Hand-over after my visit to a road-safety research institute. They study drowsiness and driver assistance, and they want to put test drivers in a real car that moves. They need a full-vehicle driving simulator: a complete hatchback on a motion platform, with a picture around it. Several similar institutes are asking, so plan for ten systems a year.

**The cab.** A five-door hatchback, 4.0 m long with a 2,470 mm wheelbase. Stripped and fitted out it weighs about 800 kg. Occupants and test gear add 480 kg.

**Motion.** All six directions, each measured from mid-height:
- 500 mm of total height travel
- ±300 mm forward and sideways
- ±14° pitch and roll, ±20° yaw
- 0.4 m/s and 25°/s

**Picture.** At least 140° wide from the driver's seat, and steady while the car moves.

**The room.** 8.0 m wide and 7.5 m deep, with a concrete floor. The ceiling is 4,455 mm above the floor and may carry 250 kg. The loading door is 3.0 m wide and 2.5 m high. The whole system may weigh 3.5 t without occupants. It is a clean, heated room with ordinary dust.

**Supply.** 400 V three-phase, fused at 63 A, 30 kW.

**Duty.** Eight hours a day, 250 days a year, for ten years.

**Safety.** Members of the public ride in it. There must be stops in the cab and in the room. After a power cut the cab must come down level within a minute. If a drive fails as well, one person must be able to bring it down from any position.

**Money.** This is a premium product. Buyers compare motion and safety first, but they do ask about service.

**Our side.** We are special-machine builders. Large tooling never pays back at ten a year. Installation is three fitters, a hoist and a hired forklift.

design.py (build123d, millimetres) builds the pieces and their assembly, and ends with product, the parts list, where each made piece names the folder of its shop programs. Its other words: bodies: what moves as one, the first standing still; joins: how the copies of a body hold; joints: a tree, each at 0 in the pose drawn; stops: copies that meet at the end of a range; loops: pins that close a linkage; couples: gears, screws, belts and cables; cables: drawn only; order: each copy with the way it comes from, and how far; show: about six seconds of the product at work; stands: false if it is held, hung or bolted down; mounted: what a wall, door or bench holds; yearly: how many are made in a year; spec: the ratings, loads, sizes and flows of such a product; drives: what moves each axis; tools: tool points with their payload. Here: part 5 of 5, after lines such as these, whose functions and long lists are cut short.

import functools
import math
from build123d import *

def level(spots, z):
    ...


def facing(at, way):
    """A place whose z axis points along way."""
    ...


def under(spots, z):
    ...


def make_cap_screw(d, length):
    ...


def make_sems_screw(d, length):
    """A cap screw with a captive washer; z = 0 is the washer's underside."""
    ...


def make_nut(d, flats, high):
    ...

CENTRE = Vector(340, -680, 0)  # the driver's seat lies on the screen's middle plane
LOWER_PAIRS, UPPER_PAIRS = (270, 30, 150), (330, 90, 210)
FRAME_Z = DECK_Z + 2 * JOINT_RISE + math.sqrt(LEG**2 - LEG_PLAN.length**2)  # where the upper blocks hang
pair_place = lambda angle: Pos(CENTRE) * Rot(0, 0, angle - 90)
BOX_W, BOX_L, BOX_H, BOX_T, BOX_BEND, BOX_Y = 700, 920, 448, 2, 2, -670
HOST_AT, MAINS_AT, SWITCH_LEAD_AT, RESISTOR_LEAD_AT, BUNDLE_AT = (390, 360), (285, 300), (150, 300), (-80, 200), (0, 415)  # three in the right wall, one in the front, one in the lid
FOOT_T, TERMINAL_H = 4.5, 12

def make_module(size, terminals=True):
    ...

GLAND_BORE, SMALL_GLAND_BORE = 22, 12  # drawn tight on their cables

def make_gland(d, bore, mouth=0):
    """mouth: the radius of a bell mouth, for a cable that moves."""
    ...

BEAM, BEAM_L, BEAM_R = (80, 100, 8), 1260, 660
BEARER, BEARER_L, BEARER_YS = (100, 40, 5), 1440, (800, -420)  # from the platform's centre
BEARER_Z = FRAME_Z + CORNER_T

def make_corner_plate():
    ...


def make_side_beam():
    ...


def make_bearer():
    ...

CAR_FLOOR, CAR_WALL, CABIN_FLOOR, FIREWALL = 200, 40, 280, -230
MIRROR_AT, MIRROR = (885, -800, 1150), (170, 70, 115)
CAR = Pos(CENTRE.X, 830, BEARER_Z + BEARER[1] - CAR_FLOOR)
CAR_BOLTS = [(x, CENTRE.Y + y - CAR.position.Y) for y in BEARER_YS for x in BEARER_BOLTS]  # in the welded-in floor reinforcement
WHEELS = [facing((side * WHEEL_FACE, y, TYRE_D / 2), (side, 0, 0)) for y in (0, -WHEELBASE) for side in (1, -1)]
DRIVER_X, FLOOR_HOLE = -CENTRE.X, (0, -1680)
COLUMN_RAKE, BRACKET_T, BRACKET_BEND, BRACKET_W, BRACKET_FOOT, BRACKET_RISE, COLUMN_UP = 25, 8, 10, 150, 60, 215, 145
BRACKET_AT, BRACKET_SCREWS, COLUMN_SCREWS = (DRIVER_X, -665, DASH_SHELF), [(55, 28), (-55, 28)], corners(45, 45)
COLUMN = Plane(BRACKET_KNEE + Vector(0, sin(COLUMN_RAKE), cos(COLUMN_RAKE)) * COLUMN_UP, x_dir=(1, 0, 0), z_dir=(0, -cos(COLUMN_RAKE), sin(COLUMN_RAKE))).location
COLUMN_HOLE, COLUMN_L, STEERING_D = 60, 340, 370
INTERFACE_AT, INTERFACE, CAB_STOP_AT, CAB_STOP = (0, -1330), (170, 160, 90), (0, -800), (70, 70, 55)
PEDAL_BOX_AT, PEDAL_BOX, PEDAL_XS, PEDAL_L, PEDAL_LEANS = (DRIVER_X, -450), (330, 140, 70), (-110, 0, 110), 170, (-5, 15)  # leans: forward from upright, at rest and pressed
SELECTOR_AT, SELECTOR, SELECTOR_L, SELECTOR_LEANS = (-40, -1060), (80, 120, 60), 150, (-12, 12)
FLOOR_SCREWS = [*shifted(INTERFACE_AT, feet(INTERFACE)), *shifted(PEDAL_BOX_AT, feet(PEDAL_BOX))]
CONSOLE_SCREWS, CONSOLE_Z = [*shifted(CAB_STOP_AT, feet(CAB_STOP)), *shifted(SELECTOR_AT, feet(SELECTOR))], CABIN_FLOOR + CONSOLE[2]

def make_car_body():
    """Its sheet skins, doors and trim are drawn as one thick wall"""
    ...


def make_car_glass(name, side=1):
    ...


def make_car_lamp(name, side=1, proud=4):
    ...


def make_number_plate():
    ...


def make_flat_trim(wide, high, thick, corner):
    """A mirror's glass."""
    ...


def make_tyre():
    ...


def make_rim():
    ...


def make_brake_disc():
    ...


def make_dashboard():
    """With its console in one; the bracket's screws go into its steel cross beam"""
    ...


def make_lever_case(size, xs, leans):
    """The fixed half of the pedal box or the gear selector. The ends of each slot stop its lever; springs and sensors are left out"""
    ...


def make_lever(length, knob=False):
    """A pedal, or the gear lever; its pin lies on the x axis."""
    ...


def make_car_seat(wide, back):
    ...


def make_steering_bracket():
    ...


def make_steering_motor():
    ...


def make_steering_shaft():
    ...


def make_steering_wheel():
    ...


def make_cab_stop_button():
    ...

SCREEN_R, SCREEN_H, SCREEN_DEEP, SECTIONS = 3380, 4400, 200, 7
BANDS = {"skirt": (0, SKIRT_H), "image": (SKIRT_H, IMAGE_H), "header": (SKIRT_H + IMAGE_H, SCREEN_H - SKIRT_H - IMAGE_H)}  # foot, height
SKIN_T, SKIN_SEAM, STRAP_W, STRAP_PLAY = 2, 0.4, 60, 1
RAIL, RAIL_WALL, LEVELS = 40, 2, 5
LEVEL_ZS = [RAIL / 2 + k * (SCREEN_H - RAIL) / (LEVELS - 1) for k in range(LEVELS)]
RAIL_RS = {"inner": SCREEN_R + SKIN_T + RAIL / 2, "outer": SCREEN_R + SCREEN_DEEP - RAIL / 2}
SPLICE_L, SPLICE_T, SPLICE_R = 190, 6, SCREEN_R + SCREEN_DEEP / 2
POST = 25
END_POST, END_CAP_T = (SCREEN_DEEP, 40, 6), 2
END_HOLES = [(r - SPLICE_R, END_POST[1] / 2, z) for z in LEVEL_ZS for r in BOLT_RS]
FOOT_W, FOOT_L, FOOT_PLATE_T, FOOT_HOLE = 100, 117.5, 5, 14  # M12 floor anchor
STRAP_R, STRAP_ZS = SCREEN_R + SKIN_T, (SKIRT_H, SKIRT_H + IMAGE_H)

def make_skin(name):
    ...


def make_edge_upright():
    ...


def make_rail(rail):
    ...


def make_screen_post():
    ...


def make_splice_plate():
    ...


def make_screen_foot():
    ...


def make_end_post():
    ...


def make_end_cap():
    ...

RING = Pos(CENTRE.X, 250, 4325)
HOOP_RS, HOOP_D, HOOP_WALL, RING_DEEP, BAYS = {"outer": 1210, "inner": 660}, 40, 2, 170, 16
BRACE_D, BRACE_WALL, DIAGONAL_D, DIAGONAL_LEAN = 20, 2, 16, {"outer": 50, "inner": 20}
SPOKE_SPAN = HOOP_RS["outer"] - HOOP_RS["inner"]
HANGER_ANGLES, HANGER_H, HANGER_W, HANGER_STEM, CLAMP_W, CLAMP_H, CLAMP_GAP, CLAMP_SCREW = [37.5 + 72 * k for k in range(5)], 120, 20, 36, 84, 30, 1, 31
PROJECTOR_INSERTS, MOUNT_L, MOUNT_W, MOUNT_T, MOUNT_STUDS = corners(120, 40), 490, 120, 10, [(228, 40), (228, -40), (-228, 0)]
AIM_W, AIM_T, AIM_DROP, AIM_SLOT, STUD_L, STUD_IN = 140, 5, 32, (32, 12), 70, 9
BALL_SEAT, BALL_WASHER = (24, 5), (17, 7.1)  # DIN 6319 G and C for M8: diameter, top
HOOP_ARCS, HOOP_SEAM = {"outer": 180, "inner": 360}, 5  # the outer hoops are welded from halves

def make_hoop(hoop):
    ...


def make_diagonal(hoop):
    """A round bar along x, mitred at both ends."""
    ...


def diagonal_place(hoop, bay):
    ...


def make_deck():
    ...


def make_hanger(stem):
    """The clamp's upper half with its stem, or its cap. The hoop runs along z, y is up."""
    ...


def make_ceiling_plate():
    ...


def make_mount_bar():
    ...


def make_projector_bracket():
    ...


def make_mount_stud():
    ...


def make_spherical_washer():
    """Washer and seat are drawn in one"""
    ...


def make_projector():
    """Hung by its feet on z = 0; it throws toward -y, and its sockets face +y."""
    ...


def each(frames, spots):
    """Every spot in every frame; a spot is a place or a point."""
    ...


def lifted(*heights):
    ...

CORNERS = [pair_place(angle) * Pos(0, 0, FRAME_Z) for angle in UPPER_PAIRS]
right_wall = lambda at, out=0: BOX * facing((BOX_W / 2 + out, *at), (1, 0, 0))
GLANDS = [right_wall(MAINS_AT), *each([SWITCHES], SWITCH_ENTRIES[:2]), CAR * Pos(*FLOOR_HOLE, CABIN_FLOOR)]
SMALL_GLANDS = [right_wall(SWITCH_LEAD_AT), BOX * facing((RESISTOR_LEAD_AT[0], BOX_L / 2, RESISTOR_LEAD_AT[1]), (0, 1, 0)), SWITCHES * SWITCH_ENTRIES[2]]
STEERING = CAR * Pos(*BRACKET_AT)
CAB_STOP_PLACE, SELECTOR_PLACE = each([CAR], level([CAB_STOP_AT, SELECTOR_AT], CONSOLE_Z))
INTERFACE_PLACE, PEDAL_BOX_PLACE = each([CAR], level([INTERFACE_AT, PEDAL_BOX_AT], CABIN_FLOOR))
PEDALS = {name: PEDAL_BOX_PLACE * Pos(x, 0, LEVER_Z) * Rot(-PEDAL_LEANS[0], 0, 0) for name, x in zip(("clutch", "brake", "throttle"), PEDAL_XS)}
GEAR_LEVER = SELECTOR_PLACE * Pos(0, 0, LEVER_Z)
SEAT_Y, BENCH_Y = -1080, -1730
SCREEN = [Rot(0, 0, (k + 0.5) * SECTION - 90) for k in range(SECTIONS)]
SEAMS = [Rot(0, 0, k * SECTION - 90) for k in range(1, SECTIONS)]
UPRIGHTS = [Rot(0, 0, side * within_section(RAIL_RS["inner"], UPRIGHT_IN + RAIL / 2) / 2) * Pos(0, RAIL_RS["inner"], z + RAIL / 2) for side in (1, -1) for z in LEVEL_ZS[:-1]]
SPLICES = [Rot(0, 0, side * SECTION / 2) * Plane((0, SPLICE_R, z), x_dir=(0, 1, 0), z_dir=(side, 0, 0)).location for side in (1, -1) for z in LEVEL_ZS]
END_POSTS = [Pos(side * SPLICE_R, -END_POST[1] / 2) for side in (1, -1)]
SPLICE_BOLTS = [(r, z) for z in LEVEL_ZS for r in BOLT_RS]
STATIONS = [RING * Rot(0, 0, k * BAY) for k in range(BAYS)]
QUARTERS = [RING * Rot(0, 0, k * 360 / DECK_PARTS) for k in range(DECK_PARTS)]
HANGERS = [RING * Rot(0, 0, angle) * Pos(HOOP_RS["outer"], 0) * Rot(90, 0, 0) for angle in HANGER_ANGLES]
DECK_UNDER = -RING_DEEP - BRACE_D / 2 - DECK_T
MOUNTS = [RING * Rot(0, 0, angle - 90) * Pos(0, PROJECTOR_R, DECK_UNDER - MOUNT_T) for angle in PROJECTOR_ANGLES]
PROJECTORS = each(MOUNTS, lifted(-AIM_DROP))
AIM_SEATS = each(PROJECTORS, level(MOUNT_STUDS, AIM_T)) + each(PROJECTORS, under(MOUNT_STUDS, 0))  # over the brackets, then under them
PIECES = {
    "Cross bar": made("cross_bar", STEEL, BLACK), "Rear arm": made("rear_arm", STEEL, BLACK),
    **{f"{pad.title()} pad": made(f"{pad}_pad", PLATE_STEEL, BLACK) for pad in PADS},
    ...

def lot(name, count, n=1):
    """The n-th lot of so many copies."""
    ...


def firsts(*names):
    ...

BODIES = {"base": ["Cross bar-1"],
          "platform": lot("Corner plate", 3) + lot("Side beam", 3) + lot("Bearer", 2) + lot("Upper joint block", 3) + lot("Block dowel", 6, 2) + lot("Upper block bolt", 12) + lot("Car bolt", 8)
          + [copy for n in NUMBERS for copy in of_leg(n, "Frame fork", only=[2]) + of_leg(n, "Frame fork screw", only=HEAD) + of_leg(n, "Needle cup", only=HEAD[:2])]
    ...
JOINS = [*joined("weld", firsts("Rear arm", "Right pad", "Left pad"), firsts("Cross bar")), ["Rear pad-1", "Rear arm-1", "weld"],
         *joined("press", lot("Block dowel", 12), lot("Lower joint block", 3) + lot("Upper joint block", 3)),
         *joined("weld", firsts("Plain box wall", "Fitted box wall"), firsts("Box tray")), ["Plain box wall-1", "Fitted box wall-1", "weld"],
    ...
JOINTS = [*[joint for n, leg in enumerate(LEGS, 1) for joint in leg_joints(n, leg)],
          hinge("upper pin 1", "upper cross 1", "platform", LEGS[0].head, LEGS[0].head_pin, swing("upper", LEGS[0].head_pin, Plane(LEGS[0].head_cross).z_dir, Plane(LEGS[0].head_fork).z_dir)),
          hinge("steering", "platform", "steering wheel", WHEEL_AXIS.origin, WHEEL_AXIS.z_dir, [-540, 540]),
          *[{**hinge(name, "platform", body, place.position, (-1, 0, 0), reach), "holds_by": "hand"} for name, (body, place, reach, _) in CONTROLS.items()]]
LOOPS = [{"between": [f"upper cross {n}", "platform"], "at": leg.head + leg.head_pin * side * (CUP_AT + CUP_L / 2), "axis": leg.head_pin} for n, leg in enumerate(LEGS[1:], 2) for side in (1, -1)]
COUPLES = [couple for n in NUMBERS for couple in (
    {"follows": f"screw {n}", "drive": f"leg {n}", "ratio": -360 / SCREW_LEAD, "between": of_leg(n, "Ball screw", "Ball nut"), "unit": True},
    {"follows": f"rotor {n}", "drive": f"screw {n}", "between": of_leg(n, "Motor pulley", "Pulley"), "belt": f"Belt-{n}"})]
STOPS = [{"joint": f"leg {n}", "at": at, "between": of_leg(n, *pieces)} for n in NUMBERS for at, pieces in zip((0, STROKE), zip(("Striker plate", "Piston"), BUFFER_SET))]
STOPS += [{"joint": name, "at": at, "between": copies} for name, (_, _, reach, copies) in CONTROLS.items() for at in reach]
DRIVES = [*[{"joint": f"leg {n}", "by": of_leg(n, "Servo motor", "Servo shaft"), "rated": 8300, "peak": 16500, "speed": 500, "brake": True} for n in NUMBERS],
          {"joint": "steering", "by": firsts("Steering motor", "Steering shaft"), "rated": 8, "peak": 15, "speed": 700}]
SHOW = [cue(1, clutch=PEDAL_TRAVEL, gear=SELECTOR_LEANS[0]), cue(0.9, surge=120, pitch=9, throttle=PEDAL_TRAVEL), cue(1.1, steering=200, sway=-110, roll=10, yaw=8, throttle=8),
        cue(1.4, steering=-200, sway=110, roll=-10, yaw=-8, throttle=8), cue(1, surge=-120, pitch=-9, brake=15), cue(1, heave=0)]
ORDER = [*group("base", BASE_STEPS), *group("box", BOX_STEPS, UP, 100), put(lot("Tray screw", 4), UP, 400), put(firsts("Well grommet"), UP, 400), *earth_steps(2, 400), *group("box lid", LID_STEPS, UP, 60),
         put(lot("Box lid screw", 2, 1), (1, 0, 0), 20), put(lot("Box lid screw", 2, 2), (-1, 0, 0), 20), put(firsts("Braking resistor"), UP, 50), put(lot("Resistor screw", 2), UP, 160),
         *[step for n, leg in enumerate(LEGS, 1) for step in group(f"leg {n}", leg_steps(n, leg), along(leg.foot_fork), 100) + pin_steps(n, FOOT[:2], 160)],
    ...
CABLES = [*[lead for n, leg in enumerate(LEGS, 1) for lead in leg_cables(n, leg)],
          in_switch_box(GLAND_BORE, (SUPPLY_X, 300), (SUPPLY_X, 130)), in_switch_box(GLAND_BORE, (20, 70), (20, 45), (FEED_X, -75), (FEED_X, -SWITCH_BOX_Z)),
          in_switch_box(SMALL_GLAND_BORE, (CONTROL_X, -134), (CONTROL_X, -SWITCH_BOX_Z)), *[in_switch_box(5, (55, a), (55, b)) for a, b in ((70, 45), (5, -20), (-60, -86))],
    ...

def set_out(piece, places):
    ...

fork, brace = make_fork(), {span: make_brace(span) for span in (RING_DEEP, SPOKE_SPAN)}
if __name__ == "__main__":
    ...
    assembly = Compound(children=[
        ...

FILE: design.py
        right_wall(HOST_AT, -BOX_T - 4) * make_nut(22, 27, 4),  # Host socket nut-1
        *set_out(make_gland(40, GLAND_BORE), GLANDS),  # Gland
        *set_out(make_nut(40, 50, 9.5), each(GLANDS[:-1], under([(0, 0)], -BOX_T))),  # Gland nut
        *set_out(make_gland(20, SMALL_GLAND_BORE), SMALL_GLANDS),  # Small gland
        *set_out(make_nut(20, 26, 4.5), each(SMALL_GLANDS, under([(0, 0)], -BOX_T))),  # Small gland nut

        *set_out(make_corner_plate(), CORNERS),  # Corner plate
        *set_out(make_side_beam(), [pair_place(angle) * Pos(0, BEAM_R, FRAME_Z - BEAM[1] / 2) for angle in LOWER_PAIRS]),  # Side beam
        *set_out(make_bearer(), [Pos(CENTRE) * Pos(0, y, BEARER_Z + BEARER[1] / 2) for y in BEARER_YS]),  # Bearer
        *set_out(make_cap_screw(12, 35), each([CAR], under(CAR_BOLTS, CAR_FLOOR - BEARER[2]))),  # Car bolt
        CAR * make_car_body(),  # Car body-1
        CAR * make_car_glass("windscreen"),  # Windscreen-1
        CAR * make_car_glass("rear window"),  # Rear window-1
        CAR * make_car_glass("front window"),  # Right front window-1
        CAR * make_car_glass("front window", -1),  # Left front window-1
        CAR * make_car_glass("rear side window"),  # Right rear window-1
        CAR * make_car_glass("rear side window", -1),  # Left rear window-1
        CAR * make_car_lamp("tail lamp"),  # Right tail lamp-1
        CAR * make_car_lamp("tail lamp", -1),  # Left tail lamp-1
        CAR * make_car_lamp("head lamp"),  # Right head lamp-1
        CAR * make_car_lamp("head lamp", -1),  # Left head lamp-1
        CAR * make_number_plate(),  # Number plate-1
        *set_out(make_flat_trim(MIRROR[0] - 20, MIRROR[2] - 20, 2, 22), each([CAR], [Location((side * MIRROR_AT[0], MIRROR_AT[1] - MIRROR[1] / 2, MIRROR_AT[2]), (90, 0, 0)) for side in (1, -1)])),  # Mirror glass
        *set_out(make_tyre(), each([CAR], WHEELS)),  # Tyre
        *set_out(make_rim(), each([CAR], WHEELS)),  # Rim
        *set_out(make_brake_disc(), each([CAR], WHEELS)),  # Brake disc
        CAR * make_dashboard(),  # Dashboard-1
        *set_out(make_car_seat(440, 640), each([CAR], level([(DRIVER_X, SEAT_Y), (-DRIVER_X, SEAT_Y)], CABIN_FLOOR))),  # Front seat
        CAR * Pos(0, BENCH_Y, CABIN_FLOOR) * make_car_seat(1080, 560),  # Rear seat-1
        STEERING * make_steering_bracket(),  # Steering bracket-1
        *set_out(make_cap_screw(8, 20), each([STEERING], level(BRACKET_SCREWS, BRACKET_T))),  # Bracket screw
        STEERING * COLUMN * make_steering_motor(),  # Steering motor-1
        STEERING * COLUMN * make_steering_shaft(),  # Steering shaft-1
        *set_out(make_cap_screw(8, 20), each([STEERING * COLUMN], COLUMN_SCREWS)),  # Column screw
        STEERING * COLUMN * make_steering_wheel(),  # Steering wheel-1
        STEERING * COLUMN * Pos(0, 0, COLUMN_L + 10) * make_cap_screw(12, 35),  # Wheel screw-1
        INTERFACE_PLACE * make_module(INTERFACE),  # Cab interface-1
        CAB_STOP_PLACE * make_module(CAB_STOP, False),  # Cab stop box-1
        CAB_STOP_PLACE * Pos(0, 0, CAB_STOP[2]) * make_cab_stop_button(),  # Cab stop button-1
        PEDAL_BOX_PLACE * make_lever_case(PEDAL_BOX, PEDAL_XS, PEDAL_LEANS),  # Pedal box-1
        *set_out(make_lever(PEDAL_L), PEDALS.values()),  # Pedal
        SELECTOR_PLACE * make_lever_case(SELECTOR, [0], SELECTOR_LEANS),  # Gear selector-1
        GEAR_LEVER * make_lever(SELECTOR_L, True),  # Gear lever-1
        *set_out(make_cap_screw(5, 12), each([CAR], level(FLOOR_SCREWS, CABIN_FLOOR + FOOT_T) + level(CONSOLE_SCREWS, CONSOLE_Z + FOOT_T))),  # Cab screw

        *set_out(make_skin("Skirt panel"), each(SCREEN, lifted(BANDS["skirt"][0]))),  # Skirt panel
        *set_out(make_skin("Image panel"), each(SCREEN, lifted(BANDS["image"][0]))),  # Image panel
        *set_out(make_skin("Header panel"), each(SCREEN, lifted(BANDS["header"][0]))),  # Header panel
        *set_out(make_skin("Level strap"), each(SCREEN, lifted(*[z - STRAP_W / 2 for z in STRAP_ZS]))),  # Level strap
        *set_out(make_edge_upright(), each(SCREEN, UPRIGHTS)),  # Edge upright
        *set_out(make_rail("inner"), each(SCREEN, lifted(*LEVEL_ZS))),  # Inner rail
        *set_out(make_rail("outer"), each(SCREEN, lifted(*LEVEL_ZS))),  # Outer rail
        *set_out(make_splice_plate(), each(SCREEN, SPLICES)),  # Splice plate
        *set_out(make_screen_foot(), each(SCREEN, [(0, RAIL_RS["inner"] + (RAIL + FOOT_L) / 2, 0)])),  # Screen foot
        *set_out(make_screen_post(), each(SCREEN, [(0, SCREEN_R + SCREEN_DEEP + POST / 2, 0)])),  # Screen post
        *set_out(make_cap_screw(8, 25), each(SEAMS, [facing((SPLICE_T, *at), (1, 0, 0)) for at in SPLICE_BOLTS])),  # Splice bolt
        *set_out(make_nut(8, 13, 6.8), each(SEAMS, [facing((-SPLICE_T, *at), (-1, 0, 0)) for at in SPLICE_BOLTS])),  # Splice nut
        *set_out(make_end_post(), END_POSTS),  # End post
        *set_out(make_end_cap(), each(END_POSTS, lifted(SCREEN_H - END_CAP_T))),  # End cap
        *set_out(make_sems_screw(6, 16), each(END_POSTS, [facing((x, y + SPLICE_T, z), (0, 1, 0)) for x, y, z in END_HOLES])),  # End post screw

        *set_out(make_hoop("outer"), each([RING * Rot(0, 0, HOOP_SEAM + angle) for angle in (0, 180)], lifted(0, -RING_DEEP))),  # Outer hoop
        *set_out(make_hoop("inner"), each([RING], lifted(0, -RING_DEEP))),  # Inner hoop
        *set_out(brace[RING_DEEP], each(STATIONS, [Plane((r, 0, -RING_DEEP / 2), x_dir=(0, 0, 1), z_dir=(0, 1, 0)).location for r in HOOP_RS.values()])),  # Ring post
        *set_out(brace[SPOKE_SPAN], each(STATIONS, [Location((HOOP_RS["inner"] + SPOKE_SPAN / 2, 0, z), (90, 0, 0)) for z in (0, -RING_DEEP)])),  # Ring spoke
        *set_out(make_diagonal("outer"), [diagonal_place("outer", bay) for bay in range(BAYS)]),  # Outer diagonal
        *set_out(make_diagonal("inner"), [diagonal_place("inner", bay) for bay in range(BAYS)]),  # Inner diagonal
        *set_out(make_deck(), each(QUARTERS, lifted(BRACE_D / 2, DECK_UNDER))),  # Ring deck
        *set_out(make_hanger(True), HANGERS),  # Hanger
        *set_out(make_hanger(False), each(HANGERS, [Rot(0, 0, 180)])),  # Hanger cap
        *set_out(make_cap_screw(8, 45), each(HANGERS, [facing((x, -CLAMP_GAP / 2 - CLAMP_H, 0), (0, -1, 0)) for x in (CLAMP_SCREW, -CLAMP_SCREW)])),  # Hanger screw
        *set_out(make_ceiling_plate(), each(HANGERS, [Location((0, HANGER_H, 0), (-90, 0, 0))])),  # Ceiling plate
        *set_out(make_mount_bar(), MOUNTS),  # Mount bar

        *set_out(make_projector_bracket(), PROJECTORS),  # Projector bracket
        *set_out(make_mount_stud(), each(MOUNTS, level(MOUNT_STUDS, STUD_IN))),  # Mount stud
        *set_out(make_nut(8, 13, 4), each(MOUNTS, under(MOUNT_STUDS, 0))),  # Stud locknut
        *set_out(make_spherical_washer(), AIM_SEATS),  # Spherical washer
        *set_out(make_nut(8, 13, 6.8), each(AIM_SEATS, lifted(BALL_WASHER[1]))),  # Aiming nut
        *set_out(make_projector(), PROJECTORS),  # Projector
        *set_out(make_cap_screw(6, 16), each(PROJECTORS, level(PROJECTOR_INSERTS, AIM_T))),  # Projector screw
    ])

product = {
    "name": "Driving simulator on a six-axis motion platform",
    "yearly": 10,
    "pieces": PIECES, "bodies": BODIES, "joins": JOINS, "joints": JOINTS, "loops": LOOPS, "couples": COUPLES, "stops": STOPS, "drives": DRIVES,
    "tools": [{"on": "Car body-1", "at": (CAR * Pos(0, SEAT_Y - 300, 700)).position, "payload_kg": 480}],
    "cables": CABLES, "order": ORDER, "show": SHOW,
    "stands": False,
    "mounted": firsts("Rear pad", "Right pad", "Left pad") + lot("Screen foot", SECTIONS) + lot("Ceiling plate", 5),
    "spec": {"grams": 3000000, "volts": 400, "watts": 30000},
}
